**Laboratory vehicle with two belt conveyors and a six-axis arm**

**Who and why**
- A university logistics laboratory and its partner institutes need a driverless vehicle that fetches a box from a fixed conveyor, sorts its contents on the way and delivers a second box.
- Students work on it and open it often.

**Goals**
- Five vehicles a year.
- Two boxes aboard, one per belt: up to 300 x 400 mm, at least 80 mm tall, 15 kg each. A box is aboard within 5 s.
- Arm: 2 kg at the flange, gripper included. With the tool pointing down to the belt, it reaches 450 mm from its base's axis.
- It grips vials 5 to 20 mm wide, up to 0.6 kg, and places them within 0.5 mm.
- 0.6 m/s; ramps up to 3 %.
- 4.5 hours on a charge; recharged overnight from a 230 V socket.

**Must fit**
- Fixed conveyors: belt top 835 mm above the floor; the vehicle docks side-on.
- Tool flange: ISO 9409-1-31.5-4-M5.
- Navigation reflectors on the walls, 1.7 to 1.9 m up.
- At most 1,200 mm long, 800 mm wide and 2,100 mm high, and 250 kg without boxes.

**Conditions**
- Dry, heated rooms with smooth floors. Frame and top are wiped with alcohol.
- No compressed air.
- People walk round it all day. It must notice them, even lying on the floor, and stop. Safety to ISO 3691-4.

**Service**
- Every joint's drive can be replaced with catalogue parts.
- The electrical equipment comes out without lifting off the arm or the conveyors.

**Maker**
- A small special-machine builder with its own machining, welding and sheet-metal shop, and the usual outside suppliers of castings, forgings, mouldings, extrusions, gears, springs, printed parts, coatings and electronics.

---

**Two belts within one arm's reach**

The arm has to reach into both boxes, so it decides the layout. A 300 mm box wants a belt of about that width: I take 316 mm, between side plates 339 mm apart, which makes each conveyor 359 mm wide outside. With both conveyors side by side and the arm at one end, the far belt's middle would lie 630 mm from the arm's axis. That needs a much larger arm. With the arm between them, each belt's middle is 271.5 mm away and the far corner of a centred box is 467 mm away. The belts run across the vehicle, so it docks side-on and the box travels straight aboard.

An upper arm of 230 mm and a forearm of 270 mm, offset by 50 mm, give 504 mm to the wrist centre. With the fingertips on the belt, the wrist stands only 20 mm above the shoulder axis, so nearly all of this counts as level reach. Close in, the elbow's 160° stops a vertical tool about 140 mm from the axis. A vial against a box's inner wall, 121 mm away, needs a tilted tool.

The belt gearmotors hang under the deck, and each drives one roller 1:1 by a toothed belt. At one turn a second, a 60 mm roller moves the belt at 188 mm/s, so the 510 mm run aboard takes 2.7 s. Rated torque gives 3.5 / 0.03 = 117 N of pull; a 15 kg box sliding on the bed at a friction of 0.3 needs 44 N. Both ends of each roller taper by 0.8 mm in diameter, which keeps the belt central in either direction. Light barriers look across 51 mm above the belt, below the top of an 80 mm box.

**Wheels, weight and the view along the floor**

I budget 200 kg. My running sum of the pieces is nearer 210 kg, and side scanners and bay panels may bring it to 225 kg, so with two boxes I size the drives for 255 kg, or 2.5 kN. Rolling at 2 % and a 3 % ramp need 125 N. Two 100 W gearmotors give 6.4 N m each on 140 mm wheels, 183 N together, and 0.7 m/s. Each wheel sits on its own axle in two bearings, so the gearbox carries only torque. With 1 kN on a wheel, the 20 mm axle takes 28 N m at the bearing's edge, 36 MPa, or some 110 MPa with the press fit's notch effect; common shaft steels endure 200.

Two driven wheels steer by their difference in speed, and two casters carry the rear. A single caster would stand firm on any floor, but its swing circle, 85 mm in radius, takes the middle of the tail, where the rear safety scanner must stand low. I keep four wheels without suspension and rely on the smooth floor. How much load a drive wheel loses where it meets a ramp at a slant has to be worked out.

The scanners sit low to see someone lying down: both look out about 180 mm above the floor. At 200 mm the front one might look over a slim person. Its view passes between bumper and skirt. The rear one looks over the rear bumpers, which fold down and end at 160 mm; folded up, they would shade part of its view. The legs leave an unseen wedge at the middle of each side, within the arm's reach. When a field clears, wheels and belts therefore go on only if the arm is parked, and the arm itself waits for a reset at the pendant. A stop button also drops two contactors in series, which feed only the wheel and belt drives.

Four 12.8 V, 40 Ah lithium iron phosphate batteries make 25.6 V and 80 Ah. Lead-acid ones of 35 Ah fit the same tray, and their 42 kg just above the floor would steady a vehicle with a tall mast. But 24 x 70 x 0.8 / 316 W is only 4.3 hours, and lead-acid gives less at this rate. The lithium ones weigh 26 kg, which frees 16 kg for side scanners and bay panels.

By estimate, the vehicle stands firm without that weight. With one box on the front belt and the arm stretched forward, I estimate the centre of gravity at most 560 mm up and 200 mm behind the drive axle. To tip over the drive wheels it must rise 35 mm, or 29 mm when heading down a 3 % ramp. A dead stop from 0.7 m/s can lift it 0.7² / (2 x 9.81) = 0.025 m, or 25 mm. On the ramp, a centre of gravity 13 mm further forward would use up the difference; if the weighing shows that, the speed must be held to 0.6 m/s, which lifts it only 18 mm. The mast lifts the navigation scanner's window to about 1.8 m.

**Frame**

The bay is a welded cage, 950 x 630 x 400 mm, of 3 mm stainless box tube. Slotted aluminium profile would need no welding, but its slots collect dirt when the frame is wiped. If one 45 mm deck member took the shoulder's whole peak of 107 N m, it would see about 20 MPa across its holes and up to 60 MPa at their edges. A 3 mm tube wall gives a screw too little thread, so most screws that end in one get a rivet nut. The holes that must line up for conveyors, arm and wheel carriers are drilled after welding, through jigs.

**Keeping the arm narrow**

The arm passes between boxes, so width matters. A 100 W servo in line with the shoulder's reducer would stick out 105 mm beside the joint. I put the shoulder and elbow motors crosswise inside the upper arm and drive each joint by a belt under a cover; the upper arm is then 160 mm wide. Each motor is longer than the 100 mm between the legs, so it reaches into a window in the opposite leg.

Planetary gearheads with 10 arcminutes of play would let the wrist move 1.5 mm at full reach. Strain-wave units avoid that, and each unit's crossed-roller bearing carries its joint, with a ball bearing opposite at the shoulder, elbow and wrist. At full stretch with 2 kg, I estimate 34 N m at the shoulder: 13 from the hand with what it holds and 21 from the links. Motor, belt and reducer give 0.32 x 1.875 x 100 x 0.75 = 45 N m. The same sum gives 36 N m at the waist, 30 at the elbow and 6 at the forearm roll. The wrist pitch needs 3.3 N m for the loaded hand with the tool level. Its reducer is rated at 5, but with the roll's motor and a belt stage of 25 to 32 teeth it gets only 6 x (25 / 32) / (48 / 30) = 2.9. Its pulleys must change: equal ones would give 3.7. The flange has 2.6.

Without compressed air the gripper is electric. A 160 N linear actuator moves a slotted wedge 15 mm, and each jaw moves 12 mm, so the opening runs from 0 to 24 mm. Without friction each jaw would get 160 x 15 / (2 x 12) = 100 N. I count on half of that at the fingertips. At a friction of 0.2, two fingers then hold 20 N, against 6 N for the heaviest vial. This depends on the grease.

**Making five a year**

Five a year pays for no steel moulds or press tools. Plates and folded sheets are cut by laser, so they are flat outlines or simple bends. The arm's base and shoulder are hollow and rounded; the base from solid would start as a 14 kg block. Each is sand cast in A356 round one core, with at least 1.5° of draft and 2 mm to machine off. The other arm links are milled from 6061, with pockets open to the cutter. Covers are printed in PA12. Motors, reducers, bearings, belts, scanners and the arm's controller are bought.

**Cables, assembly and service**

The arm's wiring runs up the hollow waist, out through the shoulder's hollow stub, across the upper arm and through the elbow and the hollow forearm reducer. Fixed tubes keep it off the spinning shafts. Above the base, only the gripper's two thin leads hang outside, with slack for a full turn of the flange.

Order: weld and drill the frame; fit wheels, scanners and batteries; set the finished conveyors on the deck; slide in the equipment, built up on its own perforated floor; then arm, console and mast. The equipment floor comes out sideways again, once its screws, the partition's stays and the lamps on that side are out and the leads that cross to the frame are off their terminals. The shoulder, elbow and forearm roll motors are reached under covers, the wrist pitch motor behind the forearm's side plate, and the flange drive comes out as one cartridge. The waist motor comes out only with the arm unbolted.

**Against the brief**

- Size: met. 1,041 mm long, 1,842 mm high and about 650 mm wide, or 694 mm with the casters swung out; 1,200, 2,100 and 800 mm are allowed.
- Mass: to be weighed; 200 kg budgeted, 210 kg likely, 225 kg with side scanners and bay panels. The weighing must also confirm the centre of gravity.
- Belt height 835 mm, box size and weight, 2.7 s loading of the 5 s allowed: met by calculation.
- Two boxes aboard: missed so far. The teach pendant has no holder and lies on the front belt; it needs a place of its own. Upright at the tail, its weight would fall beside the narrow edge that it stands on, and its coiled lead would stand on a single point. A holder that carries both steadily, clear of the arm and the scanners, has to be worked out. With the front belt free, the shoulder alone can swing the fingers into it, so the controller's limit there has to be worked out too.
- Reach 504 mm for 450, tool flange: met by calculation.
- 2 kg: missed so far with the tool level, until the wrist pitch has other pulleys; the other joints carry it by calculation, with estimated link masses.
- Vials: opening met, 0 to 24 mm for 5 to 20; grip to be tested. Placing within 0.5 mm: to be tested.
- Speed 0.7 m/s for 0.6, and 3 % ramp, 183 N for 125: met by calculation.
- Running time: met by calculation; to be tested. 25.6 x 80 x 0.8 / 316 W, side scanners included, is 5.2 hours for 4.5.
- Charging: 64 Ah at 20 A, from a charger made for these batteries, takes 3.2 hours plus the final stage; met.
- Reflectors: met, at 1.8 m, between 1.7 and 1.9.
- Person detection: missed so far; ISO 3691-4: to be assessed. Nothing watches the side wedges. Each side needs a safety scanner of its own, within the 800 mm width but clear of the fixed conveyor, which its field must leave out during docking; its place and field have to be worked out against that conveyor's legs and frame. The front scanner must be tried on a body lying flat. The side scanners, the bay's panels, the pendant's holder and the wrist pitch's new pulleys are not in the model below yet; all must be made before release.
- Wiping: missed so far. The stainless frame suits it; the arm's paint is to be tested. The bay has holes for side panels but none are fitted, so it must stay dry. Alcohol could reach live terminals there and catch fire: panels must close the sides, the ends and the gaps in the top, but leave the lamps in view, with drip-proof vents for the equipment's heat. The size of the vents and the seals round lamps and cables have to be worked out.
- Service: met, but the waist motor needs the arm unbolted, and most reducers need their joint taken apart. Frequent opening by students is to be tested: the arm's cover screws sit in tapped aluminium and need thread inserts if it wears.
- Making: not costed.

design.py (build123d, millimetres) builds the pieces and their assembly, and ends with product, the parts list, where each made piece names the folder of its shop programs. Part 1 of 6:

FILE: design.py
"""Laboratory AGV with two belt conveyors and a six-axis arm. +x is the drive-wheel end."""

import math
from functools import cache
from typing import NamedTuple

from build123d import *


# ---------------------------------------------------------------- bay frame and chassis
LENGTH, WIDTH = 950, 630
BAY_Z, DECK_Z = 355, 755
RAIL, POST, WALL, TUBE_R = 45, 50, 3, 3.5
SIDE_Y, END_X = (WIDTH - RAIL) / 2, (LENGTH - RAIL) / 2
SPAN = WIDTH - 2 * RAIL
FLOOR_Z, ROOF_Z = BAY_Z + RAIL, DECK_Z - RAIL
DECK_MEMBER_X = 88
SIDE_PANEL_HOLE, POST_HOLES, RAIL_HOLES = 4.2, 200, 500
LOW_TUBE = 40
CHASSIS_Y, CHASSIS_Z = 110, 20
TRAY_Z = CHASSIS_Z + LOW_TUBE
REAR_LEG_X, FRONT_LEG_Y = -300, 170
CASTER_X, CASTER_Y, CASTER_H, CASTER_D, CASTER_W, TRAIL = -420, 262, 111, 90, 32, 40
CASTER_PLATE, CASTER_PITCH, CASTER_PLATE_T, PAD_T = (100, 84), (80, 60), 3, 6  # top plate to ISO 22883, for M8
OUTRIGGER_Z, OUTRIGGER_END, CAP_T = CASTER_H + PAD_T, 302, 3
AXLE_X, WHEEL_D, WHEEL_W, TREAD, WHEEL_POCKETS = 220, 140, 40, 8, 5
AXLE_TUBE, AXLE_TUBE_PITCH, AXLE_TUBE_Z, AXLE_TUBE_END = 30, 50, 135, 267
AXLE_HALF = (AXLE_TUBE_PITCH + AXLE_TUBE) / 2
FRONT_LEG_X = AXLE_X + AXLE_HALF + RAIL / 2
AXLE_TIE_Y, VENT_D = 180, 3.5

# ---------------------------------------------------------------- travel drive, measured outward from the gearbox's face
GEARBOX_Y, CARRIER_W, CARRIER_LIP = 215, 55, 3
AXLE_D, COLLAR_D, GEAR_SHAFT_D, GEAR_SHAFT_L = 20, 24.5, 12, 22
GEAR_FLANGE, GEAR_FLANGE_T, GEAR_BOLTS, GEAR_PILOT = 72, 6, 58, 3
HUB_END, WASHER_D, WASHER_T = 94, 48, 6
WHEEL_AT, WHEEL_SPACER = 60, (26, 20.2)  # a ring between the hub and the bearing's inner ring
KEY, KEY_L, KEY_AT = 6, 25, 76  # DIN 6885 A 6x6x25
GEAR_KEY, GEAR_KEY_L, GEAR_KEY_AT = 4, 14, 13  # DIN 6885 A 4x4x14
GEAR_KEYWAY, GEAR_KEYWAY_END, CHIP_HOLE = (4.02, 7.8), 21, 5.5  # width, and top from the axis; it runs out in a cross hole, so that the bearing's seat is a closed ring
CARRIER_PLAY, WHEEL_PLAY = 0.01, 0.02  # the standing outer rings slide into H7, the wheel on to g6
END_FLOAT = 0.3  # of both bearings and their sleeve, between the gearbox's pilot and the carrier's lip

# ---------------------------------------------------------------- tray, scanners, bumpers
SHEET = 3
TRAY_X, TRAY_HALF, TRAY_LIP = (-275, 134), 300, 15
BATTERY, BATTERY_X, BATTERY_Y, BATTERY_LID = (126, 195, 160), (-71, 62), 152, 18
POLE_D, POLE_AT, POLE_H = 11, (45, 70), (5, 14)
PLUS, MINUS, POLE_CAP = (POLE_AT[0], -POLE_AT[1]), (-POLE_AT[0], -POLE_AT[1]), (22, 12)  # the poles in a battery's own plan
POLE_FUSE = (22, 52, 11)
BATTERY_BAR, TIE_ROD_Y, TIE_ROD_L = (30, 340, 6), 30, 185
CHARGER, CHARGER_AT = (124, 250, 190), (-208, -45)
SCANNER, SCANNER_HEAD_D, SCANNER_H = (105, 102, 102), 78, 152
REAR_SCANNER_X, FRONT_SCANNER_Z, SCANNER_PLATE_T = -375, 60, 5
REAR_PLATE_X, REAR_PLATE_HALF = (-20, 48), CHASSIS_Y + 18  # it lies on the chassis rails, so that the scanner looks out low enough for a lying person
REAR_BUMPER_X, REAR_BUMPER_Y, REAR_BUMPER_W, REAR_BUMPER_END, REAR_BUMPER_R = -522, 140, 90, 109, 20  # it folds down, out of the rear scanner's view
BUMPER_X, BUMPER_Z, BUMPER_R, BUMPER_BAR = (333, 477), (22, 140), 70, (25, 45)
BUMPER_WINDOWS = ((-205, -135), (-70, 70), (135, 205))
BRACKET_Y, BRACKET_W, BRACKET_END, BRACKET_T = 235, 55, 385, 6  # the pair bears 1.5 kN at the bar, thrice the drives' push
SKIRT_Z, SKIRT_R, SKIRT_T = (287, 408), 62, 2

# ---------------------------------------------------------------- bay
FLOOR, FLOOR_T, FLOOR_HOLE, FLOOR_PITCH = (846, 626), 2, 8, 16
SHELF_Z = FLOOR_Z + FLOOR_T
PARTITION_X, PARTITION_T, PARTITION_HALF, PARTITION_TOP = 306, 8, 298, 704
STAY, STAY_Y, STAY_HOLES = (34, 24), 285, 22
EARTH_X, LUGS_T = 150, 3
DIN_Z, DIN_Y, DIN_L = (648, 530), -70, 420
PROFILE, PROFILE_X, PROFILE_Y, T_SLOT = 45, 97, (-285, 235), (10.2, 4, 18, 12)  # slot 10: mouth, lip, width, depth
CRADLE_HALF, CRADLE_WING, CRADLE_Z, CRADLE_Y, CRADLE_T = 152, 262, 623, (-302, -112), 8
SLOT_NUT = (1, 7.8)  # its top under the face of the profile, and its height
LAMP_X, LAMP_Z, LAMP_PITCH, LAMP_HOLE, LAMP_PLATE_T = 380, 689, 38, 16, 5
BOARD_T, BOARD_HOLE, SPACER_H = 1.6, 3.2, 5
FUSE_BOARD, FUSE_BOARD_HOLES = (100, 70), (90, 60)
FUSE_BOARD_TERMINALS, TERMINAL_PITCH = [(-43, 8), *[(16 * k - 32, -28) for k in range(5)]], 5.08
CELL_BOARD, CELL_BOARD_HOLES, CELL_BOARD_Y = (64, 40), [(-27, -5), (27, -5)], 17
CELL_AT, CELL_PEGS, CELL_PEG_D = (0, 9.5), (23.2, 6), 2.6  # the AA holder

# ---------------------------------------------------------------- conveyors
SIDE_X, SIDE_T, SIDE_H = (97, 446), 10, 95
CONVEYOR_X, CONVEYOR_W = sum(SIDE_X) / 2, SIDE_X[1] - SIDE_X[0] - SIDE_T
ROLLER_D, ROLLER_L, ROLLER_Y, ROLLER_Z, JOURNAL_D = 60, 324, 277, 802, 15
ROLLER_RIM, ROLLER_PLUG = 3, 12
CROWN, CROWN_L, PLUG_SEAT = 0.8, 80, 54.5  # both ends of each roller taper, which centres the belt in either direction
BELT_W, BELT_T, RIB_H, RIB_PITCH = 316, 2, 1, 8
BELT_TOP = ROLLER_Z + ROLLER_D / 2 + BELT_T + RIB_H
BED_L, BED_H = 480, 34
HOUSING_PITCH, HOUSING_D, HOUSING_T, HOUSING_H, INSERT_H, TAKE_UP = 53, 42, 6, 20, 28, 10
NUT_PLATE_T, TAKE_UP_BLOCK, TAKE_UP_Y, IDLER_SPACER = 6, (14, 40, 22), -228, 14
BELT_MOTOR, BELT_PLANE_X, MOTOR_BRACKET_T = (104, 636), 52, 5  # the toothed belts pass 10 clear of the far top rail
BELT_CASE_R, BELT_CASE_DEPTH, BELT_CASE_SCREWS = 27.5, 25, 28
GUARD_HALF, GUARD_Y, GUARD_Z, GUARD_T = 82, 240, 841, 2
EYE_Y, EYE_Z, EYE_SCREWS = 225, (830, 902), 46
HOOD, HOOD_T, REFLECTOR_POST_T = (31, 30, 58), 1.5, 6

# ---------------------------------------------------------------- console and mast
CONSOLE, CONSOLE_T, CONSOLE_FOOT_T = (120, 90, 227), 1.5, 6
LID_BAR, LID_BAR_Z, LID_SCREW_X = (4, 16), (45, 195), 40
SWITCH_HOLE, SWITCH_PITCH, SWITCH_ROWS, GAUGE_HOLE, GAUGE_Z = 22.5, 38, (-292, -252), 45, 909
MAST_X, MAST_D, MAST_WALL, MAST_TOP, MAST_PLATE_D, MAST_PLATE_T = -496, 35, 2, 1620, 120, 6
CONDUIT_D, CONDUIT_OFF, CONDUIT_TURN, MAST_FOOT_T = 22, 46, -14, 5
MAST_SHIM = 2  # takes up the welded frame's error at the lower foot
CLAMP_Z, CLAMP_H, CLAMP_HALF, TOWER_AT, TOWER_D = 1244, 28, 24, (11, -112), 68
NAV_D, NAV_LEVELS = 116, (27, 132, 162, 216)
PENDANT_AT, PENDANT, LEAD_D = (276, 72), (250, 236, 80), 12

# ---------------------------------------------------------------- arm
ARM_PLATE = (176, 290, 20)
J2_H, UPPER_L, ELBOW_OFFSET, FORE_L, FLANGE_L = 295, 230, 50, 270, 70
J1, J2, J3, J5 = 104, 13, 45, 87
FOOT, FOOT_T, FOOT_PITCH = 160, 18, 135
BASE_H, BASE_WALL, BASE_DECK, BASE_BACK, CAST_STOCK, DRAFT, COVE = 152, 6, 135, 132, 2, 1.5, 3
BASE_PLAN, BASE_ROOM = ([(0, 0, r), (75, 69, -20), (39, y, 16), (-39, y, 16), (-75, 69, -20)] for r, y in ((81, 122), (73, 114)))
PANEL, PANEL_Z, PANEL_T, PANEL_WINDOW = (80, 104), 76, 4, (70, 80)
J1_MOTOR_Y, J1_POSTS, J1_PLATE_T, J1_PLATE_HALF = 62, (38, 66), 4, 44.5
J1_PULLEY_UP, J1_PINION_DOWN = 8, 4  # from the shafts' ends
WAIST_D, WAIST_Z, WAIST_PILOT = 120, (153, 173), 82
SKIRT_BOTTOM = WAIST_Z[1] - J2_H
HEAD_R, BARREL_HALF, CHAMBER_D, WEB = 46, 41, 60, 6
# the shoulder's neck: height, back, front, half width, fullness
NECK = [(-125, -60, 60, 60, 2), (-115, -59, 59, 59, 2), (-107, -48, 49, 50, 2.2), (-97, -38, 40, 42, 2.8), (-82, -34, 37, 38, 3.5), (-55, -34, 39, 37, 4), (-22, -35, 37, 36, 4)]
NECK_ROOM = [(-150, -38, 38, 38, 2), (-116, -38, 38, 38, 2), (-100, -31, 33, 35, 2.6), (-82, -28, 31, 32, 3.2), (-46, -28, 32, 31, 3.5)]
FORK, FORK_T, ARM_HALF, COVER_WALL = 50, 8, 80, 2.5
LEG_WINDOW, LEG_WINDOW_W, LEG_WINDOW_ANGLE = ((-44, 51), 34), 12, 97
NECK_HOLE, CLIP_Y, CLIP_Z = (-24, -83), 25, (84, 93)
NEAR_LEG = [(0, 0, 49), (320, 180, -300), (0, UPPER_L, 22.5), (-44, 163, -22), (-59, 130, 10)]
FAR_LEG = [(0, 0, 49), (100, 158, -80), (0, UPPER_L, 42), (-39, 156, 30)]
MOTOR_BOX = [(23, 76, 10), (13, 129, 10), (-55, 129, 10), (-50, 94, 10), (-12, 72, 10)]
J2_MOTOR_AT, J3_MOTOR_AT, ARM_CABLE_AT = (2, 89), (-37, 110), (-8, 121)
UPPER_DOWELS, DOWEL_D, DOWEL_L = [(-41, 83), (7, 133)], 4, 16
TRUNNION_D, TRUNNION_T, TRUNNION_PCD, TRUNNION_BORE, WRIST_TRUNNION_BORE = 84, 4, 72, 19, 10
ELBOW_R, ELBOW_TOP, ELBOW_FRONT = 42, -85, (35, 64)
# the elbow's cover: place along the forearm, top, underside, half width
ELBOW_SKIN = [(-69, -70, -22, 38), (-65, -77, -16, 44), (-56, -88, -13, 48), (53, -88, -13, 48), (64, -88, -13, 44)]
ELBOW_ROOM = [(-66, -68, -24, 36), (-63, -74.5, -18.5, 41.8), (-55, -85, -16, 45.3), (52.5, -85, -16, 45.3), (64, -85, -16, 41.3)]
J4_MOTOR_AT, J4_POSTS, J4_PLATE_T, J4_SPACER = (-18, 23), [(2, 28), (-28, -4)], 3, 15
FORE_REAR, FORE_FRONT, FORE_FORK, FORE_T, FORE_HALF, FORE_WALL = 66, 196, 35, 6, 56, 9
FORE_X = (-39, 48)
FORE_SIDE = [(FORE_X[1] - 5, FORE_REAR + 5, 5), (FORE_X[1] - 60, 228, 60), (0, FORE_L, 35), (FORE_X[0] + 60, 232, 60), (FORE_X[0] + 5, FORE_REAR + 5, 5)]
J5_MOTOR_AT, FORE_DOWELS = (4, 160), [(-34.5, 140), (43.5, 140)]
WAIST_TUBE, ROLL_TUBE = (18, 1, 26, 2), (12, 1, 18, 1.5)  # outside, wall, flange, its height; they keep the harness off the spinning hollow shafts
HAND_WINDOW = (5, 86, 44, 12)
WRIST_R, WRIST_Y, NOSE_Z, WRIST_OPENING = 30, (-27, 18), (28, 63), 22
J6_BORE, J6_BOTTOM, J6_WAY = 25, -23, 4  # the motor's room is wider by the way for its lead
J6_PLATE_T, J6_BOSS_D, J6_BOSS_H, J6_FLOOR_T = 4, 36, 5, 3
FLANGE_D, FLANGE_PCD, FLANGE_RECESS, FLANGE_PIN = 40, 31.5, (20, 6), 5  # ISO 9409-1-31.5-4-M5
ADAPTER_D, ADAPTER_Z, GRIPPER_D, GRIPPER_END, GUIDE_T = 80, (76, 88), 66, 156, 3
ACTUATOR_D, ACTUATOR_L, ACTUATOR_ROOM = 35, 34, 36
EAR_PITCH, EAR_W, EAR_T, EAR_DEPTH = 42, 8, 1.5, 5.5  # the actuator's flange
JAW_W, JAW_TANG, JAW_H, JAW_Y, JAW_END, JAW_PIN = 22, 16, 12, (4, 26), 184, (3, 8, 149)
WEDGE_T, WEDGE_HALF, WEDGE_TIP, WEDGE_Z, WEDGE_SHOULDER = 8, 20, 6, (130, 158), 140
WEDGE_STROKE, JAW_STROKE = 15, 12  # the fingers open from 0 to 24
MARK_D, MARK_DEPTH = 2.2, 0.6
FINGER_W, FINGER_T, FINGER_Z, FINGER_Y = 30, 6, (163, 255), 11
PLAY, FIT, PILOT, LEAD_IN = 0.1, 0.04, 2, 0.5
PRESS, SHAFT_PRESS, SEAT_PRESS, PIN_PRESS = 0.03, 0.011, 0.01, 0.02  # shafts in ball bearings are k5
PIN_POSITION = 0.02  # the zone in which a dowel's hole lies


class Reducer(NamedTuple):
    """A strain-wave unit with its crossed-roller bearing and lip seals; z runs from the input face to the output face."""
    flange_d: float
    flange_t: float
    body_d: float
    length: float
    pilot_d: float
    pcd: float
    m: float
    bolts: int
    out_d: float
    out_t: float
    out_pcd: float
    out_m: float
    shaft_d: float
    shaft_l: float
    bore: float


class Servo(NamedTuple):
    """A housed AC servo motor with its two bearings, brake and absolute encoder; the shaft runs along +z from the flange."""
    side: float
    length: float
    pilot_d: float
    pcd: float
    m: float
    shaft_d: float
    shaft_l: float
    square: bool = True


class Pulley(NamedTuple):
    teeth: int
    pitch: float
    bore: float
    width: float = 8
    m: float = 3
    flanged: bool = True

    @property
    def r(self):
        return round(self.teeth * self.pitch / math.tau - self.pitch / 8, 2)


class Bearing(NamedTuple):
    bore: float
    outside: float
    width: float
    inner_d: float

    @property
    def seat(self):
        """The housing's bore, M7."""
        return round(self.outside - SEAT_PRESS, 2)


SIZE_20 = Reducer(93, 8, 72, 40, 56, 82, 4, 6, 58, 12, 44, 5, 25, 20, 19)
SIZE_17 = Reducer(79, 8, 60, 34, 46, 70, 4, 6, 48, 11, 34, 4, 8, 20, 0)
SIZE_14 = Reducer(62, 6, 46, 28, 36, 54, 3, 4, 40, 9, 30, 3, 18, 14, 13)
SIZE_11 = Reducer(50, 6, 39, 19, 30, 44.5, 2.5, 4, 30, 8, 13, 3, 6, 17, 0)
SIZE_11_DIRECT = SIZE_11._replace(shaft_d=10, shaft_l=3)  # a hub for the motor's own shaft
LARGE_SERVO, SMALL_SERVO, ROUND_SERVO = Servo(38, 105, 30, 45, 3, 8, 20), Servo(25, 62, 16, 28, 2.5, 5, 17), Servo(24, 52, 12, 18, 2.5, 5, 17, False)
BELT_GEARMOTOR = Servo(44, 150, 22, 36, 4, 8, 28.5)
# In the arm only the pinions have flanges: a belt is laid round its pinion and slides sideways on to the plain pulley
P30, P24, P30_FINE, P32_FINE = Pulley(30, 3, 8), Pulley(24, 3, 8), Pulley(30, 2, 5), Pulley(32, 2, 5)
P45, P30_PLAIN, P48_HOLLOW, P25_FINE = (Pulley(*size, flanged=False) for size in ((45, 3, 25), (30, 3, 8), (48, 2, 18), (25, 2, 6)))
ROLLER_PULLEY, GEARMOTOR_PULLEY = Pulley(24, 5, 15, 12, 4), Pulley(24, 5, 8, 12, 4)
B6004, B6905, B6805, B6802 = Bearing(20, 42, 12, 27), Bearing(25, 42, 9, 30.5), Bearing(25, 37, 7, 28.8), Bearing(15, 24, 5, 17.9)
SET_SCREW_L, FLAT = {3: 4, 4: 5}, 0.5  # lengths by thread: each ends below the roots of its pulley's teeth

PITCH = {2.5: 0.45, 3: 0.5, 4: 0.7, 5: 0.8, 6: 1, 8: 1.25}
CLEARANCE = {2.5: 2.9, 3: 3.4, 4: 4.5, 5: 5.5, 6: 6.6, 8: 9}
COUNTERBORE = {2.5: 5.2, 3: 6.2, 4: 7.8, 5: 9.5, 6: 11, 8: 15}
RIVET_NUT = {5: (7, 10.5, 6), 6: (9, 12, 7)}  # body, length as set, length of thread
HEAD = {2.5: 4.5, 3: 5.5, 4: 7, 5: 8.5, 6: 10, 8: 13}
HEX_HEAD_H = {6: 4, 8: 5.3}
CAP, BUTTON, SUNK, HEX = "ISO4762", "ISO7380", "ISO10642", "ISO4017"
CUT, KEEP = Mode.SUBTRACT, Mode.INTERSECT
X, Y, Z = Vector(1, 0, 0), Vector(0, 1, 0), Vector(0, 0, 1)
HERE = Location()
SIDES = (-1, 1)


# ================================================================ sketches and features
def about(half, middle=0):
    return (middle - half, middle + half)


def ring(pcd, count, start=0):
    return [(pcd / 2 * math.cos(a), pcd / 2 * math.sin(a)) for a in (math.radians(start + 360 * k / count) for k in range(count))]


def corners(u, v):
    return [(i * u / 2, j * v / 2) for i in SIDES for j in SIDES]


def facing(point, way):
    """A place whose z points along way."""
    return Plane(origin=point, x_dir=Y if abs(way.X) > 0.9 else X, z_dir=way).location


def rect(u, v, r=0):
    with BuildSketch(mode=Mode.PRIVATE) as sketch:
        with Locations((sum(u) / 2, sum(v) / 2)):
            Rectangle(abs(u[1] - u[0]), abs(v[1] - v[0]))
        if r:
            fillet(sketch.vertices(), r)
    return sketch.sketch


def discs(d, points=((0, 0),)):
    with BuildSketch(mode=Mode.PRIVATE) as sketch:
        with Locations(*points):
            Circle(d / 2)
    return sketch.sketch


def slots(w, travel, points, angle=0):
    with BuildSketch(mode=Mode.PRIVATE) as sketch:
        with Locations(*points):
            SlotCenterToCenter(travel, w, rotation=angle)
    return sketch.sketch


def polygon(points):
    with BuildSketch(mode=Mode.PRIVATE) as sketch:
        Polygon(*points, align=None)
    return sketch.sketch


def contour(circles, inset=0):
    """The outline that runs anticlockwise round circles (u, v, radius) and along their tangents; a negative radius is hollow."""
    circles = [(Vector(u, v), r - inset) for u, v, r in circles]
    normals = []
    for (a, ra), (b, rb) in zip(circles, circles[1:] + circles[:1]):
        normals.append(math.atan2((b - a).Y, (b - a).X) - math.acos((ra - rb) / (b - a).length))
    on = lambda k, angle: circles[k][0] + Vector(math.cos(angle), math.sin(angle)) * circles[k][1]
    edges = []
    for k, (_, r) in enumerate(circles):
        enter, leave, way = normals[k - 1], normals[k], math.copysign(1, r)
        edges.append(Edge.make_three_point_arc(on(k, enter), on(k, enter + way * (way * (leave - enter) % math.tau) / 2), on(k, leave)))
        edges.append(Edge.make_line(on(k, leave), on((k + 1) % len(circles), leave)))
    return Face(Wire(edges))


class Fold(NamedTuple):
    """The section of a bent sheet: the corners of its middle line, its thickness, and the inner radius of its bends."""
    line: list
    t: float
    r: float

    def legs(self):
        """Each straight leg as (start, end), and each bend as (centre, turn in degrees)."""
        points, r = [Vector(*p) for p in self.line], self.r + self.t / 2
        ends, bends = [points[0]], []
        for a, b, c in zip(points, points[1:], points[2:]):
            u, v = (b - a).normalized(), (c - b).normalized()
            turn = math.atan2(u.cross(v).Z, u.dot(v))
            back = r * math.tan(abs(turn) / 2)
            ends += [b - u * back, b + v * back]
            bends.append((b - u * back + Z.cross(u) * math.copysign(r, turn), math.degrees(turn)))
        ends.append(points[-1])
        return list(zip(ends[::2], ends[1::2])), bends

    def section(self):
        legs, bends = self.legs()
        skins = []
        for side in SIDES:
            moved = [[p + Z.cross(b - a).normalized() * side * self.t / 2 for p in (a, b)] for a, b in legs]
            edges = [Edge.make_line(*leg) for leg in moved]
            edges += [Edge.make_tangent_arc(one[1], one[1] - one[0], two[0]) for one, two in zip(moved, moved[1:])]
            skins.append((edges, moved[0][0], moved[-1][1]))
        (left, a, b), (right, c, d) = skins
        return Face(Wire.combine([*left, *right, Edge.make_line(a, c), Edge.make_line(b, d)])[0])


def prism(sketch, axis, span, mode=Mode.ADD):
    """Extrudes a sketch, drawn in (y, z), (x, z) or (x, y), over a span of the axis "x", "y" or "z"."""
    low, high = sorted(span)
    plane = {"x": Plane.YZ.offset(low), "y": Plane.XZ.offset(-high), "z": Plane.XY.offset(low)}[axis]
    return extrude(plane * sketch, high - low, dir=plane.z_dir, mode=mode)


def block(x, y, z, r=0, mode=Mode.ADD):
    return prism(rect(x, y, r), "z", z, mode)


def turned(profile, places=(HERE,), mode=Mode.ADD):
    """Revolves a closed profile of (diameter, z) about the z axis of each place."""
    solid = Solid.revolve(Face(Wire.make_polygon([(d / 2, 0, z) for d, z in profile])), 360, Axis.Z)
    return add([solid.moved(at) for at in places], mode=mode)


def bore(d, depth, at):
    """A seat with a lead-in, sunk from a place whose z points out of the metal."""
    turned([(0, 0), (d + 2 * LEAD_IN, 0), (d, -LEAD_IN), (d, -depth), (0, -depth)], [at], CUT)


def tapped(m, depth, places, blind=False):
    """A thread at its major diameter; a blind one ends in its core hole and the drill's point."""
    core, below = round(m - PITCH[m], 2), depth + 2 * PITCH[m]
    turned([(0, 0), (m, 0), (m, -depth), *([(core, -depth), (core, -below), (0, -below - 0.3 * core)] if blind else [(0, -depth)])], places, CUT)


def reamed(d, depth, places):
    """A blind hole that is reamed to d, with the drilled hole and its point beyond."""
    core = round(d - 0.2, 1)
    turned([(0, 0), (d, 0), (d, -depth), (core, -depth), (core, -depth - 1), (0, -depth - 1 - 0.3 * core)], places, CUT)


def origin_mark(point, way):
    """A drilled dot. Each joint has one on either side, which line up at its origin; the encoder then gives the place within the motor's turn."""
    turned([(0, 0.5), (MARK_D, 0.5), (MARK_D, -MARK_DEPTH), (0, -MARK_DEPTH - 0.3 * MARK_D)], [facing(point, way)], CUT)


def threads(m, depth, places):
    return [{"male": False, "d": m, "pitch": PITCH[m], "from": list(at.position), "to": list((at * Pos(0, 0, -depth)).position)} for at in places]


class Screws(list):
    """The seats of a set of like screws; each seat's z points to the head. grip: from the seat to where the thread begins."""

    def __init__(self, kind, m, length, grip, points, way=Z, frames=(HERE,)):
        super().__init__(frame * facing(point, way) for frame in frames for point in points)
        self.kind, self.m, self.length, self.grip = kind, m, length, grip
        self.name = f"{kind} M{m}x{length}"
        self.depth = length - grip + 1.5 * PITCH[m]

    def seats(self, at, part, down=0):
        """The seats that fall on a piece which stands at at, in its own coordinates."""
        box, own = part.bounding_box(optimal=False), [at.inverse() * seat * Pos(0, 0, -down) for seat in self]
        return [seat for seat in own if all(low - 1 <= v <= high + 1 for low, v, high in zip(box.min, seat.position, box.max))]

    def clear(self, piece, at=HERE, sunk=0):
        """Clearance holes, countersunk for such heads, or counterbored to the depth sunk."""
        d, head = CLEARANCE[self.m], 2.24 * self.m
        mouth = [(0, sunk), (COUNTERBORE[self.m], sunk), (COUNTERBORE[self.m], 0), (d, 0)] if sunk else [(0, 0), (d, 0)]
        if self.kind == SUNK:
            mouth = [(0, 0), (head, 0), (d, (d - head) / 2)]
        turned([*mouth, (d, -self.grip), (0, -self.grip)], [seat * Pos(0, 0, self.grip) for seat in self.seats(at, piece.part, self.grip)], CUT)

    def tap(self, piece, at=HERE, through=0):
        """Tapped holes: blind, or through a wall of that thickness."""
        tapped(self.m, through or self.depth, self.seats(at, piece.part, self.grip), blind=not through)

    def rivet(self, piece, at, wall):
        """Holes for flush rivet nuts, in a wall too thin to tap."""
        for seat in self.seats(at, piece.part, self.grip):
            bore(RIVET_NUT[self.m][0], wall, seat)

    def sleeve(self, piece, at, down):
        """Holes through a box tube; the wall at the depth down lets in a spacer, so that the screw can't crush the tube."""
        self.clear(piece, at)
        turned([(0, 0), (COUNTERBORE[self.m], 0), (COUNTERBORE[self.m], -WALL), (0, -WALL)], self.seats(at, piece.part, down), CUT)

    def below(self, down):
        return [seat * Pos(0, 0, -down) for seat in self]

    def threads(self, at, part, through=0):
        return threads(self.m, through or self.depth, self.seats(at, part, self.grip))


# ================================================================ places
HALF_TURN = Rot(0, 0, 180)
BOTH = (HERE, HALF_TURN)
# A tube lies along its own z.
TOP_RAILS = [turn * facing((0, -SIDE_Y, DECK_Z - RAIL / 2), X) for turn in BOTH]
BOTTOM_RAILS = [turn * facing((0, -SIDE_Y, BAY_Z + RAIL / 2), X) for turn in BOTH]
POSTS = [Pos(0, side * SIDE_Y, 0) * turn * Pos((LENGTH - POST) / 2, 0, (BAY_Z + DECK_Z) / 2) * Rot(180 * (side != outward), 0, 0) for side in SIDES for turn, outward in zip(BOTH, SIDES)]  # own -y outward
REAR_TOP, FRONT_TOP = (facing((side * END_X, 0, DECK_Z - RAIL / 2), Y) for side in SIDES)
REAR_BOTTOM, FRONT_BOTTOM = (facing((side * END_X, 0, BAY_Z + RAIL / 2), Y) for side in SIDES)
DECK_MEMBERS = [turn * facing((-DECK_MEMBER_X, 0, DECK_Z - RAIL / 2), Y) for turn in BOTH]
FLOOR_MEMBERS = [facing((x, 0, BAY_Z + RAIL / 2), Y) for x in (REAR_LEG_X, FRONT_LEG_X)]
CHASSIS_RAILS = [facing((CASTER_X - RAIL / 2, side * CHASSIS_Y, CHASSIS_Z + LOW_TUBE / 2), X) for side in SIDES]
CASTER_RISERS, REAR_LEGS, FRONT_RISERS = ([Pos(x, side * CHASSIS_Y, TRAY_Z) for side in SIDES] for x in (CASTER_X, REAR_LEG_X, AXLE_X - AXLE_HALF - AXLE_TUBE / 2))
FRONT_LEGS = [Pos(FRONT_LEG_X, side * FRONT_LEG_Y, AXLE_TUBE_Z) for side in SIDES]
OUTRIGGERS = [Pos(CASTER_X, 0, OUTRIGGER_Z + LOW_TUBE / 2) * turn * facing((0, 0, 0), -Y) for turn in BOTH]
AXLE_TUBES = [Pos(AXLE_X, 0, AXLE_TUBE_Z + LOW_TUBE / 2) * turn * facing((AXLE_TUBE_PITCH / 2, 0, 0), Y) for turn in BOTH]
AXLE_CAPS = [at * flip * Pos(0, 0, AXLE_TUBE_END) for at in AXLE_TUBES for flip in (HERE, Rot(180, 0, 0))]
AXLE_TIES = [facing((AXLE_X, side * AXLE_TIE_Y, AXLE_TUBE_Z + LOW_TUBE / 2), X) for side in SIDES]
CASTERS = [Pos(CASTER_X, side * CASTER_Y, 0) for side in SIDES]
DRIVES = [Pos(AXLE_X, 0, WHEEL_D / 2) * turn * facing((0, -GEARBOX_Y, 0), -Y) for turn in BOTH]  # z outward, y up
WHEEL_BEARING_Z = CARRIER_W - CARRIER_LIP - B6004.width
WHEEL_SPACER_Z = WHEEL_BEARING_Z + B6004.width
WHEEL_BEARINGS, COLLAR_BEARINGS, WHEEL_SPACERS = ([at * Pos(0, 0, z) for at in DRIVES] for z in (WHEEL_BEARING_Z, GEAR_PILOT, WHEEL_SPACER_Z))
TRAY = Pos(0, 0, TRAY_Z)
BATTERIES = [Pos(x, 0, TRAY_Z + SHEET) * turn * Pos(0, -BATTERY_Y, 0) for x in BATTERY_X for turn in BOTH]
# The far batteries are turned round. Each string, as (the battery with its free minus, the one with its free plus):
STRINGS = [(BATTERIES[0], BATTERIES[2]), (BATTERIES[3], BATTERIES[1])]
POLE_CAPS, POLE_FUSES = ([string[k] * Pos(*PLUS, BATTERY[2] + POLE_H[0]) for string in STRINGS] for k in range(2))
BATTERY_BARS = [Pos(x, 0, TRAY_Z + SHEET + BATTERY[2]) for x in BATTERY_X]
TIE_ROD_AT = [(x, side * TIE_ROD_Y) for x in BATTERY_X for side in SIDES]
TIE_RODS = [TRAY * Pos(*at, TIE_ROD_L - 8) for at in TIE_ROD_AT]
TIE_NUTS = [TRAY * facing((*at, z), way) for z, way in ((0, -Z), (SHEET + BATTERY[2] + BATTERY_BAR[2], Z)) for at in TIE_ROD_AT]
CHARGER_PLACE = Pos(*CHARGER_AT, TRAY_Z + SHEET)
REAR_SCANNER_PLATE = Pos(REAR_SCANNER_X, 0, TRAY_Z)
FRONT_SCANNER_PLATE = facing((FRONT_LEG_X + RAIL / 2, 0, 0), X)
SCANNERS = [REAR_SCANNER_PLATE * Pos(0, 0, SHEET) * HALF_TURN, Pos(FRONT_LEG_X + RAIL / 2 + SCANNER_PLATE_T + SCANNER[0] / 2, 0, FRONT_SCANNER_Z)]
REAR_BUMPERS = [Pos(0, side * REAR_BUMPER_Y, OUTRIGGER_Z + LOW_TUBE) for side in SIDES]
BRACKETS = [Pos(0, side * BRACKET_Y, 0) for side in SIDES]
BUMPER_BAR_PLACE = facing((BUMPER_X[1] - SHEET - BUMPER_BAR[0] / 2, 0, BUMPER_Z[0] + BUMPER_BAR[1] / 2), Y)

FLOOR_PLACE = Pos(0, 0, FLOOR_Z)
PARTITION = facing((PARTITION_X, 0, 0), X)
STAYS = [Pos(0, side * STAY_Y, 0) for side in SIDES]
DIN_RAILS = [Pos(PARTITION_X + PARTITION_T, DIN_Y, z) for z in DIN_Z]
# What stands on the bay's floor: middle, size, and the pitch of its two screws along x and y.
FLOOR_UNITS = {
    "controller": ((-280, 35), (240, 290, 208), (140, 200)),
    "computer": ((30, -50), (210, 220, 172), (150, 150)),
    "small supply": ((21, -259), (138, 38, 88), (100, 0)),
    "large supply": ((25, -198), (175, 45, 108), (130, 0)),
    "radio": ((156, -212), (28, 105, 84), (0, 70)),
    "switch": ((196, -212), (30, 105, 90), (0, 70)),
    "short duct": ((-148, -215), (44, 190, 75), (0, 90)),
    "long duct": ((346, -20), (60, 550, 48), (0, 400)),
}
STANDS = {name: Pos(*at, SHELF_Z) for name, (at, _, _) in FLOOR_UNITS.items()}
INVERTER, INVERTER_PLACE = (68, 280, 156), Pos(PARTITION_X - 34, -10, 459)
# What clips on the DIN rails: depth, width, height; then rail and place along it.
MODULES = {"plc": (70, 150, 100), "safety relay": (95, 72, 100), "contactor": (85, 45, 80), "breakers": (70, 54, 85), "terminals": (52, 90, 70), "drive": (80, 36, 100), "fuse": (72, 27, 90), "isolator": (70, 45, 85)}
CLIPPED = {"plc": [(0, -90)], "safety relay": [(0, 23)], "contactor": [(0, 84), (0, 131)], "breakers": [(0, 183)], "terminals": [(1, -155)], "drive": [(1, -82 + 42 * k) for k in range(4)],
           "fuse": [(1, 105), (1, 181)], "isolator": [(1, 143)]}
ON_RAIL = {name: [DIN_RAILS[rail] * Pos(0, y, 0) for rail, y in places] for name, places in CLIPPED.items()}
FUSE_BOARD_PLACE = facing((PARTITION_X + PARTITION_T + SPACER_H, 200, 540), X)
MOTOR_RAILS = [facing((side * PROFILE_X, 0, ROOF_Z - PROFILE / 2), Y) for side in SIDES]
LAMP_PLATES = [turn * facing((x, RAIL - WIDTH / 2 + LAMP_PLATE_T, LAMP_Z), -Y) for turn in BOTH for x in (-LAMP_X, LAMP_X)]
LAMP_SCREW_RISE = DECK_Z - RAIL / 2 - LAMP_Z

SIDE_PLATES = [facing((side * x, 0, ROLLER_Z), X) for side in SIDES for x in SIDE_X]  # own x across the vehicle, own y up
OUTWARD = [Pos(side * CONVEYOR_X, 0, ROLLER_Z) * facing((way * (CONVEYOR_W / 2 + SIDE_T), 0, 0), X * way) for side in SIDES for way in (-side, side)]  # their outer faces
UPRIGHT = [at * Rot(0, 0, 0 if (at * Pos(0, 1, 0)).position.Z > ROLLER_Z else 180) for at in OUTWARD]
BEDS = [Pos(side * CONVEYOR_X, 0, ROLLER_Z) for side in SIDES]
ROLLERS = [facing((side * CONVEYOR_X, y, ROLLER_Z), X * -side) for side in SIDES for y in (-ROLLER_Y, ROLLER_Y)]  # z toward the arm; idler, driven
ROLLER_ENDS = [at * Rot(180, 0, 0) for at in ROLLERS] + ROLLERS[::2]
JOURNAL_END = CONVEYOR_W / 2 + SIDE_T + INSERT_H + 2
IDLER_BEARINGS, DRIVEN_BEARINGS = ([at * Pos(y, 0, 0) for at in OUTWARD] for y in (-ROLLER_Y, ROLLER_Y))
FLANGE_BEARINGS = IDLER_BEARINGS + DRIVEN_BEARINGS
TAKE_UP_BLOCKS = [at * Pos(TAKE_UP_Y, 0, 0) for at in OUTWARD]
REFLECTOR_POSTS, SENSOR_HOODS = ([at * Pos(y, 0, 0) for at in UPRIGHT[k::2] for y in (-EYE_Y, EYE_Y)] for k in range(2))
EYE_SPAN = tuple(z - ROLLER_Z for z in EYE_Z)
EYE_SCREW_V, EYE_V = EYE_SPAN[0] + 10, EYE_SPAN[1] - 24
BELT_MOTORS = [facing((side * (PROFILE_X - PROFILE / 2), *BELT_MOTOR), X * -side) for side in SIDES]
MOTOR_BRACKETS = [facing((side * (PROFILE_X - PROFILE / 2 - MOTOR_BRACKET_T / 2), *BELT_MOTOR), X) for side in SIDES]
SLOT_RISE, SLOT_PITCH = ROOF_Z - PROFILE / 2 - BELT_MOTOR[1], 40
SLOT_NUTS = [Pos(0, way * SLOT_PITCH / 2, SLOT_RISE) * at for at in BELT_MOTORS for way in SIDES]
ROLLER_PULLEYS = [at * Pos(0, 0, CONVEYOR_X - BELT_PLANE_X - ROLLER_PULLEY.width / 2) for at in ROLLERS[1::2]]
GEARMOTOR_PULLEYS = [at * Pos(0, 0, BELT_GEARMOTOR.shaft_l - GEARMOTOR_PULLEY.width) for at in BELT_MOTORS]
BELT_RUN = Vector(0, ROLLER_Y - BELT_MOTOR[0], ROLLER_Z - BELT_MOTOR[1])
BELT_CASES = [Plane((side * (DECK_MEMBER_X - RAIL / 2), *BELT_MOTOR), BELT_RUN, X * -side).location for side in SIDES]  # own x from the motor to the roller

CONSOLE_PLACE = Pos(0, -WIDTH / 2, DECK_Z)
CONSOLE_TOP = DECK_Z + CONSOLE[2]
SELECTOR, START_BUTTON, KEY_SWITCH = (Pos(k * SWITCH_PITCH, SWITCH_ROWS[0], CONSOLE_TOP) for k in (-1, 0, 1))
JOYSTICK, STOP_BUTTON = (Pos(k * SWITCH_PITCH, SWITCH_ROWS[1], CONSOLE_TOP) for k in (0, 1))
GAUGE = facing((0, -WIDTH / 2, GAUGE_Z), -Y)
MAST = Pos(MAST_X, 0, 0) * Rot(0, 0, CONDUIT_TURN)
CONDUIT = MAST * Pos(0, -CONDUIT_OFF, 0)
CONDUIT_AT = (CONDUIT.position.X - MAST_X, CONDUIT.position.Y)
MAST_FEET = [Pos(MAST_X, 0, z) for z in (BAY_Z - MAST_SHIM - MAST_FOOT_T, DECK_Z)]
MAST_PLATE = Pos(MAST_X, 0, MAST_TOP)
NAV = MAST_PLATE * Pos(0, 0, MAST_PLATE_T)
CLAMP = MAST * Pos(0, 0, CLAMP_Z)
TOWER = CLAMP * Pos(*TOWER_AT, CLAMP_H)
TOWER_LAMPS = [TOWER * Pos(0, 0, 196 + 49 * k) for k in range(4)]
PENDANT_PLACE = Pos(*PENDANT_AT, BELT_TOP)

# Each link's z runs along it, its y along the pitch axes.
ARM_PLATE_PLACE = Pos(0, 0, DECK_Z)
BASE = Pos(0, 0, DECK_Z + ARM_PLATE[2])
SHOULDER = BASE * Rot(0, 0, J1 - 90) * Pos(0, 0, J2_H)
UPPER = SHOULDER * Rot(0, J2, 0)
ELBOW = UPPER * Pos(0, 0, UPPER_L) * Rot(0, J3, 0)
FORE = ELBOW * Pos(-ELBOW_OFFSET, 0, 0)
WRIST = FORE * Pos(0, 0, FORE_L) * Rot(0, J5, 0)
WAIST = SHOULDER * Pos(0, 0, -J2_H)
J1_FACE, J4_FACE, J6_FACE = BASE_DECK - SIZE_20.flange_t, FORE_REAR + PILOT - SIZE_14.length, FLANGE_L - 12 - SIZE_11.length
J1_UNIT, J1_OUT = BASE * Pos(0, 0, J1_FACE), WAIST * Pos(0, 0, J1_FACE)
J2_UNIT, J2_OUT = (link * facing((0, -FORK, 0), Y) for link in (UPPER, SHOULDER))
J3_UNIT, J3_OUT = UPPER * facing((0, FORK, UPPER_L), -Y), ELBOW * facing((0, FORK, 0), -Y)
J4_UNIT = FORE * Pos(0, 0, J4_FACE)
J5_UNIT, J5_OUT = FORE * facing((0, FORE_FORK, FORE_L), -Y), WRIST * facing((0, FORE_FORK, 0), -Y)
J6_UNIT = WRIST * Pos(0, 0, J6_FACE)
J6_MOTOR_Z = J6_FACE - J6_PLATE_T - J6_BOSS_H
J6_MOTOR = WRIST * Pos(0, 0, J6_MOTOR_Z)
J1_MOTOR_Z = J1_FACE - SIZE_20.shaft_l + J1_PULLEY_UP + P45.width + J1_PINION_DOWN - LARGE_SERVO.shaft_l
J1_MOTOR = BASE * Pos(0, J1_MOTOR_Y, J1_MOTOR_Z)
J2_MOTOR = UPPER * facing((J2_MOTOR_AT[0], -FORK, J2_MOTOR_AT[1]), -Y)
J3_MOTOR = UPPER * facing((J3_MOTOR_AT[0], FORK, J3_MOTOR_AT[1]), Y) * Rot(0, 0, 90)
J4_PLATE = FORE * Pos(0, 0, ELBOW_FRONT[0] - J4_SPACER - J4_PLATE_T)
J4_MOTOR = J4_PLATE * Pos(*J4_MOTOR_AT)
J5_MOTOR = FORE * facing((J5_MOTOR_AT[0], FORE_FORK, J5_MOTOR_AT[1]), Y)
LARGE_MOTORS, SMALL_MOTORS = [J1_MOTOR, J2_MOTOR, J3_MOTOR], [J4_MOTOR, J5_MOTOR]
# The belt stage of J1 to J5: the reducer's pulley and its place, the motor's pulley and its place.
STAGES = [(wheel, unit * Pos(0, 0, -size.shaft_l), pinion, motor * Pos(0, 0, servo.shaft_l - pinion.width)) for wheel, unit, size, pinion, motor, servo in (
    (P45, J1_UNIT * Pos(0, 0, J1_PULLEY_UP), SIZE_20, P30, J1_MOTOR * Pos(0, 0, -J1_PINION_DOWN), LARGE_SERVO),
    (P45, J2_UNIT, SIZE_20, P24, J2_MOTOR, LARGE_SERVO),
    (P30_PLAIN, J3_UNIT, SIZE_17, P24, J3_MOTOR, LARGE_SERVO),
    (P48_HOLLOW, J4_UNIT, SIZE_14, P30_FINE, J4_MOTOR, SMALL_SERVO),
    (P25_FINE, J5_UNIT, SIZE_11, P32_FINE, J5_MOTOR, SMALL_SERVO))]
ARM_PULLEYS = [pair for stage in STAGES for pair in (stage[:2], stage[2:])]
BELT_STAGES = [(ROLLER_PULLEY, wheel, GEARMOTOR_PULLEY, pinion) for wheel, pinion in zip(ROLLER_PULLEYS, GEARMOTOR_PULLEYS)]
TRUNNIONS = [SHOULDER * facing((0, BARREL_HALF, 0), Y), ELBOW * facing((0, -BARREL_HALF, 0), -Y)]
TRUNNION_END = FORK + FORK_T - BARREL_HALF
WRIST_TRUNNION = WRIST * facing((0, WRIST_Y[0], 0), -Y)
WRIST_TRUNNION_END = FORE_FORK + FORE_T + WRIST_Y[0]
PANEL_PLACE = BASE * facing((0, BASE_BACK, PANEL_Z), Y) * HALF_TURN
BASE_SOCKETS = [PANEL_PLACE * Pos(x, -20, PANEL_T) for x in (-16, 16)]
CELL_BOARD_PLACE = PANEL_PLACE * Pos(0, CELL_BOARD_Y, -SPACER_H) * Rot(0, 180, 0)
JAWS = [WRIST * turn for turn in BOTH]
GRIPPER_INLET = facing((-GRIPPER_D / 2, 0, ADAPTER_Z[1] + 20), -X)
HAND_SOCKET = FORE * facing((HAND_WINDOW[0], -FORE_FORK - FORE_T, HAND_WINDOW[1]), -Y)


def on_flat(pulley, at):
    """The place of the set screw that bears on the shaft's flat."""
    return at * facing((pulley.bore / 2 - FLAT + SET_SCREW_L[pulley.m], 0, pulley.width / 2), X)


def at_z(points, z):
    return [(u, v, z) for u, v in points]


def at_y(points, y):
    return [(u, y, v) for u, v in points]


def motor_holes(servo):
    return ring(servo.pcd, 2, 45)


# ================================================================ screws
# Those of the arm and gripper are of class 12.9 (button and sunk heads 10.9), the others A2-70; all go in with medium threadlocker.
CASTER_SCREWS = Screws(HEX, 8, 12, CASTER_PLATE_T, at_z(corners(*CASTER_PITCH), CASTER_H - CASTER_PLATE_T), -Z, CASTERS)
CARRIER_SCREWS = Screws(CAP, 6, 55, LOW_TUBE, [(i * AXLE_TUBE_PITCH / 2, AXLE_TUBE_Z + LOW_TUBE - WHEEL_D / 2, z) for i in SIDES for z in about(13, BRACKET_Y - GEARBOX_Y)], Y, DRIVES)
GEARBOX_SCREWS = Screws(CAP, 5, 16, GEAR_FLANGE_T, at_z(corners(GEAR_BOLTS, GEAR_BOLTS), -GEAR_FLANGE_T), -Z, DRIVES)
WHEEL_SCREWS = Screws(SUNK, 6, 16, WASHER_T + 1, [(0, 0, HUB_END + WASHER_T)], Z, DRIVES)
CHARGER_SCREWS = Screws(BUTTON, 5, 10, SHEET, [(side * 40, side * 25 + 45, -SHEET) for side in SIDES], -Z, [CHARGER_PLACE])
SCANNER_FOOT_SCREWS = Screws(BUTTON, 5, 10, SHEET, [(0, side * 35, -SHEET) for side in SIDES], -Z, SCANNERS[:1])
SCANNER_BACK_SCREWS = Screws(BUTTON, 5, 12, SCANNER_PLATE_T, [(-SCANNER[0] / 2 - SCANNER_PLATE_T, side * 35, 40) for side in SIDES], -X, SCANNERS[1:])
REAR_PLATE_SCREWS = Screws(BUTTON, 6, 16, SHEET, [(15, side * CHASSIS_Y, SHEET) for side in SIDES], Z, [REAR_SCANNER_PLATE])
FRONT_PLATE_SCREWS = Screws(BUTTON, 6, 16, SCANNER_PLATE_T, [(side * FRONT_LEG_Y, 160, SCANNER_PLATE_T) for side in SIDES], Z, [FRONT_SCANNER_PLATE])
REAR_BUMPER_SCREWS = Screws(BUTTON, 6, 16, SHEET, [(CASTER_X, side * 25, SHEET) for side in SIDES], Z, REAR_BUMPERS)
BRACKET_SCREWS = Screws(BUTTON, 6, 20, BRACKET_T, [(AXLE_X + AXLE_HALF + BRACKET_T, 0, AXLE_TUBE_Z + z) for z in (18, 31)], X, BRACKETS)
BUMPER_SCREWS = Screws(BUTTON, 6, 10, SHEET, [(BUMPER_X[0] + x, 0, BUMPER_Z[1]) for x in (14, 40)], Z, BRACKETS)
BAR_SCREWS = Screws(BUTTON, 5, 12, SHEET, [(BUMPER_X[1], y, BUMPER_Z[0] + 18) for y in (-270, 0, 270)], X)
SKIRT_SCREWS = Screws(BUTTON, 5, 12, SKIRT_T, [(LENGTH / 2 + SKIRT_T, y, BAY_Z + 28) for y in (-220, 0, 220)], X)

FLOOR_SCREWS = Screws(BUTTON, 5, 12, FLOOR_T, at_z(corners(500, 2 * SIDE_Y), SHELF_Z))
UNIT_SCREWS = Screws(BUTTON, 4, 8, FLOOR_T, [(x + side * px / 2, y + side * py / 2, FLOOR_Z) for (x, y), _, (px, py) in FLOOR_UNITS.values() for side in SIDES], -Z)
PARTITION_SCREWS = Screws(BUTTON, 4, 12, FLOOR_T, [(PARTITION_X + PARTITION_T / 2, y, FLOOR_Z) for y in (-240, 0, 240)], -Z)
DIN_SCREWS = Screws(BUTTON, 5, 8, 1, [(1, side * (DIN_L / 2 - 14), 0) for side in SIDES], X, DIN_RAILS)
INVERTER_SCREWS = Screws(BUTTON, 5, 16, PARTITION_T, [(INVERTER[0] / 2 + PARTITION_T, y, 10 + z + 60) for y, z in corners(220, 120)], X, [INVERTER_PLACE])
FUSE_BOARD_SCREWS = Screws(CAP, 3, 14, SPACER_H + BOARD_T, at_z(corners(*FUSE_BOARD_HOLES), BOARD_T), Z, [FUSE_BOARD_PLACE])
RAIL_SCREWS = Screws(CAP, 6, 45, PROFILE - T_SLOT[3], at_z(corners(2 * PROFILE_X, 140), ROOF_Z - PROFILE + T_SLOT[3]), -Z)
CRADLE_SCREWS = Screws(BUTTON, 6, 20, CRADLE_T, [(side * x, -SIDE_Y + 4, ROOF_Z - CRADLE_T) for side in SIDES for x in (195, 245)], -Z)
LAMP_SCREWS = Screws(BUTTON, 5, 50, RAIL, [(side * LAMP_PITCH / 2, LAMP_SCREW_RISE, RAIL + LAMP_PLATE_T) for side in SIDES], Z, LAMP_PLATES)
STAY_TOP_SCREWS = Screws(BUTTON, 5, 12, SHEET, [(PARTITION_X - STAY_HOLES, 0, ROOF_Z - SHEET)], -Z, STAYS)
STAY_SCREWS = Screws(BUTTON, 5, 10, SHEET, [(PARTITION_X - SHEET, 0, ROOF_Z - STAY_HOLES)], -X, STAYS)

EARTH_SCREWS = Screws(HEX, 6, 16, LUGS_T, [(EARTH_X, SPAN / 2 - LUGS_T, DECK_Z - RAIL / 2)], -Y)
GUARD_SCREWS = Screws(BUTTON, 5, 12, GUARD_T, [(side * 50, WIDTH / 2 + GUARD_T, DECK_Z - RAIL / 2) for side in SIDES], Y)
BELT_CASE_HOLES = [(u, 0) for u in about(BELT_CASE_SCREWS / 2, BELT_RUN.length * (DECK_Z - RAIL / 2 - BELT_MOTOR[1]) / BELT_RUN.Z)]
CASE_SCREWS = Screws(BUTTON, 5, 35, BELT_CASE_DEPTH, at_z(BELT_CASE_HOLES, BELT_CASE_DEPTH), Z, BELT_CASES)

DECK_SCREWS = Screws(CAP, 5, 16, WALL, [(side * x, y, DECK_Z - WALL) for side in SIDES for x in SIDE_X for y in (-190, 190)], -Z)
BED_SCREWS = Screws(BUTTON, 5, 20, SIDE_T, [(y, 8, 0) for y in (-170, 0, 170)], Z, UPRIGHT)
HOUSING_HOLES = [(0, side * HOUSING_PITCH / 2) for side in SIDES]
IDLER_SCREWS = Screws(CAP, 6, 22, HOUSING_T + SIDE_T, at_z(HOUSING_HOLES, HOUSING_T), Z, IDLER_BEARINGS[1::2])
# Beside the console the heads are hexagons and stand clear of the housing, for a spanner from the near side.
INNER_IDLER_SCREWS = Screws(HEX, 6, 35, IDLER_SPACER + HOUSING_T + SIDE_T, at_z(HOUSING_HOLES, HOUSING_T + IDLER_SPACER), Z, IDLER_BEARINGS[::2])
DRIVEN_SCREWS = Screws(CAP, 6, 16, HOUSING_T, at_z(HOUSING_HOLES, HOUSING_T), Z, DRIVEN_BEARINGS)
BLOCK_SCREWS = Screws(CAP, 5, 30, TAKE_UP_BLOCK[2], [(0, side * 13, TAKE_UP_BLOCK[2]) for side in SIDES], Z, TAKE_UP_BLOCKS)
TAKE_UP_SCREWS = Screws(HEX, 6, 45, 10, [(-ROLLER_Y + HOUSING_D / 2 + 45, 0, TAKE_UP_BLOCK[2] / 2)], X, OUTWARD)
EYE_HOLES = [(side * EYE_SCREWS / 2, EYE_SCREW_V) for side in SIDES]
HOOD_SCREWS = Screws(BUTTON, 4, 10, HOOD_T, at_z(EYE_HOLES, HOOD_T), Z, SENSOR_HOODS)
POST_SCREWS = Screws(BUTTON, 4, 16, REFLECTOR_POST_T, at_z(EYE_HOLES, REFLECTOR_POST_T), Z, REFLECTOR_POSTS)
EYE_FIXINGS = Screws(BUTTON, 3, 6, HOOD_T, [(0, EYE_V + side * 12, HOOD[0]) for side in SIDES], Z, SENSOR_HOODS)
GEARMOTOR_HOLES = ring(BELT_GEARMOTOR.pcd, 4, 45)
GEARMOTOR_SCREWS = Screws(BUTTON, 4, 12, MOTOR_BRACKET_T, at_z(GEARMOTOR_HOLES, MOTOR_BRACKET_T), Z, BELT_MOTORS)
SLOT_SCREWS = Screws(BUTTON, 6, 16, MOTOR_BRACKET_T + SLOT_NUT[0], [(0, 0, MOTOR_BRACKET_T)], Z, SLOT_NUTS)

CONSOLE_SCREWS = Screws(CAP, 6, 20, CONSOLE_FOOT_T, [(side * SWITCH_PITCH, SWITCH_ROWS[0], DECK_Z + CONSOLE_FOOT_T) for side in SIDES])
LID_SCREWS = Screws(BUTTON, 4, 8, CONSOLE_T, [(side * LID_SCREW_X, CONSOLE[1] + 2 * CONSOLE_T, z) for z in LID_BAR_Z for side in SIDES], Y, [CONSOLE_PLACE])
MAST_FOOT_HOLES = [(33, y) for y in (-65, 30)]
MAST_TOP_SCREWS = Screws(CAP, 6, 16, MAST_FOOT_T, at_z(MAST_FOOT_HOLES, MAST_FOOT_T), Z, MAST_FEET[1:])
MAST_LOW_SCREWS = Screws(CAP, 6, 20, MAST_FOOT_T + MAST_SHIM, at_z(MAST_FOOT_HOLES, 0), -Z, MAST_FEET[:1])
NAV_SCREWS = Screws(CAP, 6, 16, MAST_PLATE_T, at_z(ring(88, 3, 90), -MAST_PLATE_T), -Z, [NAV])
CLAMP_SCREWS = Screws(CAP, 5, 35, CLAMP_HALF + 0.5, [(-CLAMP_HALF, y, CLAMP_H / 2) for y in (24, -26)], -X, [CLAMP])
TOWER_SCREWS = Screws(CAP, 4, 16, 7, at_z(ring(54, 4, 45), 7), Z, [TOWER])

PLATE_SCREWS = Screws(CAP, 6, 35, ARM_PLATE[2], at_z(corners(154, 236), ARM_PLATE[2]), Z, [ARM_PLATE_PLACE])
FOOT_SCREWS = Screws(CAP, 8, 35, FOOT_T, at_z(corners(FOOT_PITCH, FOOT_PITCH), FOOT_T), Z, [BASE])
PANEL_SCREWS = Screws(BUTTON, 3, 8, PANEL_T, at_z(corners(PANEL[0] - 20, PANEL[1] - 10), PANEL_T), Z, [PANEL_PLACE])
CELL_BOARD_SCREWS = Screws(CAP, 3, 10, SPACER_H + BOARD_T, at_z(CELL_BOARD_HOLES, BOARD_T), Z, [CELL_BOARD_PLACE])
J1_PLATE_SCREWS = Screws(CAP, 5, 12, J1_PLATE_T, [(side * J1_POSTS[0], J1_POSTS[1], J1_MOTOR_Z) for side in SIDES], -Z, [BASE])
J1_MOTOR_SCREWS = Screws(CAP, 3, 10, J1_PLATE_T, at_z(motor_holes(LARGE_SERVO), J1_PLATE_T), Z, [J1_MOTOR])
J1_UNIT_SCREWS = Screws(CAP, 4, 20, 12, at_z(ring(SIZE_20.pcd, 6), SIZE_20.flange_t + 12), Z, [J1_UNIT])
SIZE_20_OUT_SCREWS = Screws(CAP, 5, 16, WEB, at_z(ring(SIZE_20.out_pcd, 6), SIZE_20.length + WEB), Z, [J1_OUT, J2_OUT])
SKIRT_FIXINGS = Screws(CAP, 4, 16, 7, at_z(corners(38, 98), SKIRT_BOTTOM + 7), Z, [SHOULDER])
J2_UNIT_SCREWS = Screws(BUTTON, 4, 16, FORK_T, at_z(ring(SIZE_20.pcd, 6), -FORK_T), -Z, [J2_UNIT])
J3_UNIT_SCREWS = Screws(BUTTON, 4, 16, FORK_T, at_z(ring(SIZE_17.pcd, 6), -FORK_T), -Z, [J3_UNIT])
J3_OUT_SCREWS = Screws(CAP, 4, 14, WEB, at_z(ring(SIZE_17.out_pcd, 6), SIZE_17.length + WEB), Z, [J3_OUT])
ARM_MOTOR_SCREWS = Screws(CAP, 3, 14, FORK_T, at_z(motor_holes(LARGE_SERVO), FORK_T), Z, [J2_MOTOR, J3_MOTOR])
TRUNNION_SCREWS = Screws(SUNK, 3, 10, TRUNNION_T, at_z(ring(TRUNNION_PCD, 6), TRUNNION_T), Z, TRUNNIONS)
HALF_SCREWS = Screws(CAP, 5, 40, 28, at_y([(12, 122), (-29, 80)], 28), Y, [UPPER])
NEAR_COVER_SCREWS = Screws(CAP, 3, 25, 19, at_y([(-14, 175), (10, 121), (31, 69), (-44, 82)], -FORK - FORK_T - 19), -Y, [UPPER])
FAR_COVER_SCREWS = Screws(CAP, 3, 25, 19, at_y([(31, 60), (-28, 55), (12, 160), (-56, 170)], FORK + FORK_T + 19), Y, [UPPER])
J4_UNIT_SCREWS = Screws(CAP, 3, 10, SIZE_14.flange_t, at_z(ring(SIZE_14.pcd, 4, 45), SIZE_14.flange_t), Z, [J4_UNIT])
J4_OUT_SCREWS = Screws(CAP, 3, 12, WEB, at_z(ring(SIZE_14.out_pcd, 4, 45), SIZE_14.length + WEB), Z, [J4_UNIT])
J4_MOTOR_SCREWS = Screws(CAP, 2.5, 8, J4_PLATE_T, at_z(motor_holes(SMALL_SERVO), J4_PLATE_T), Z, [J4_MOTOR])
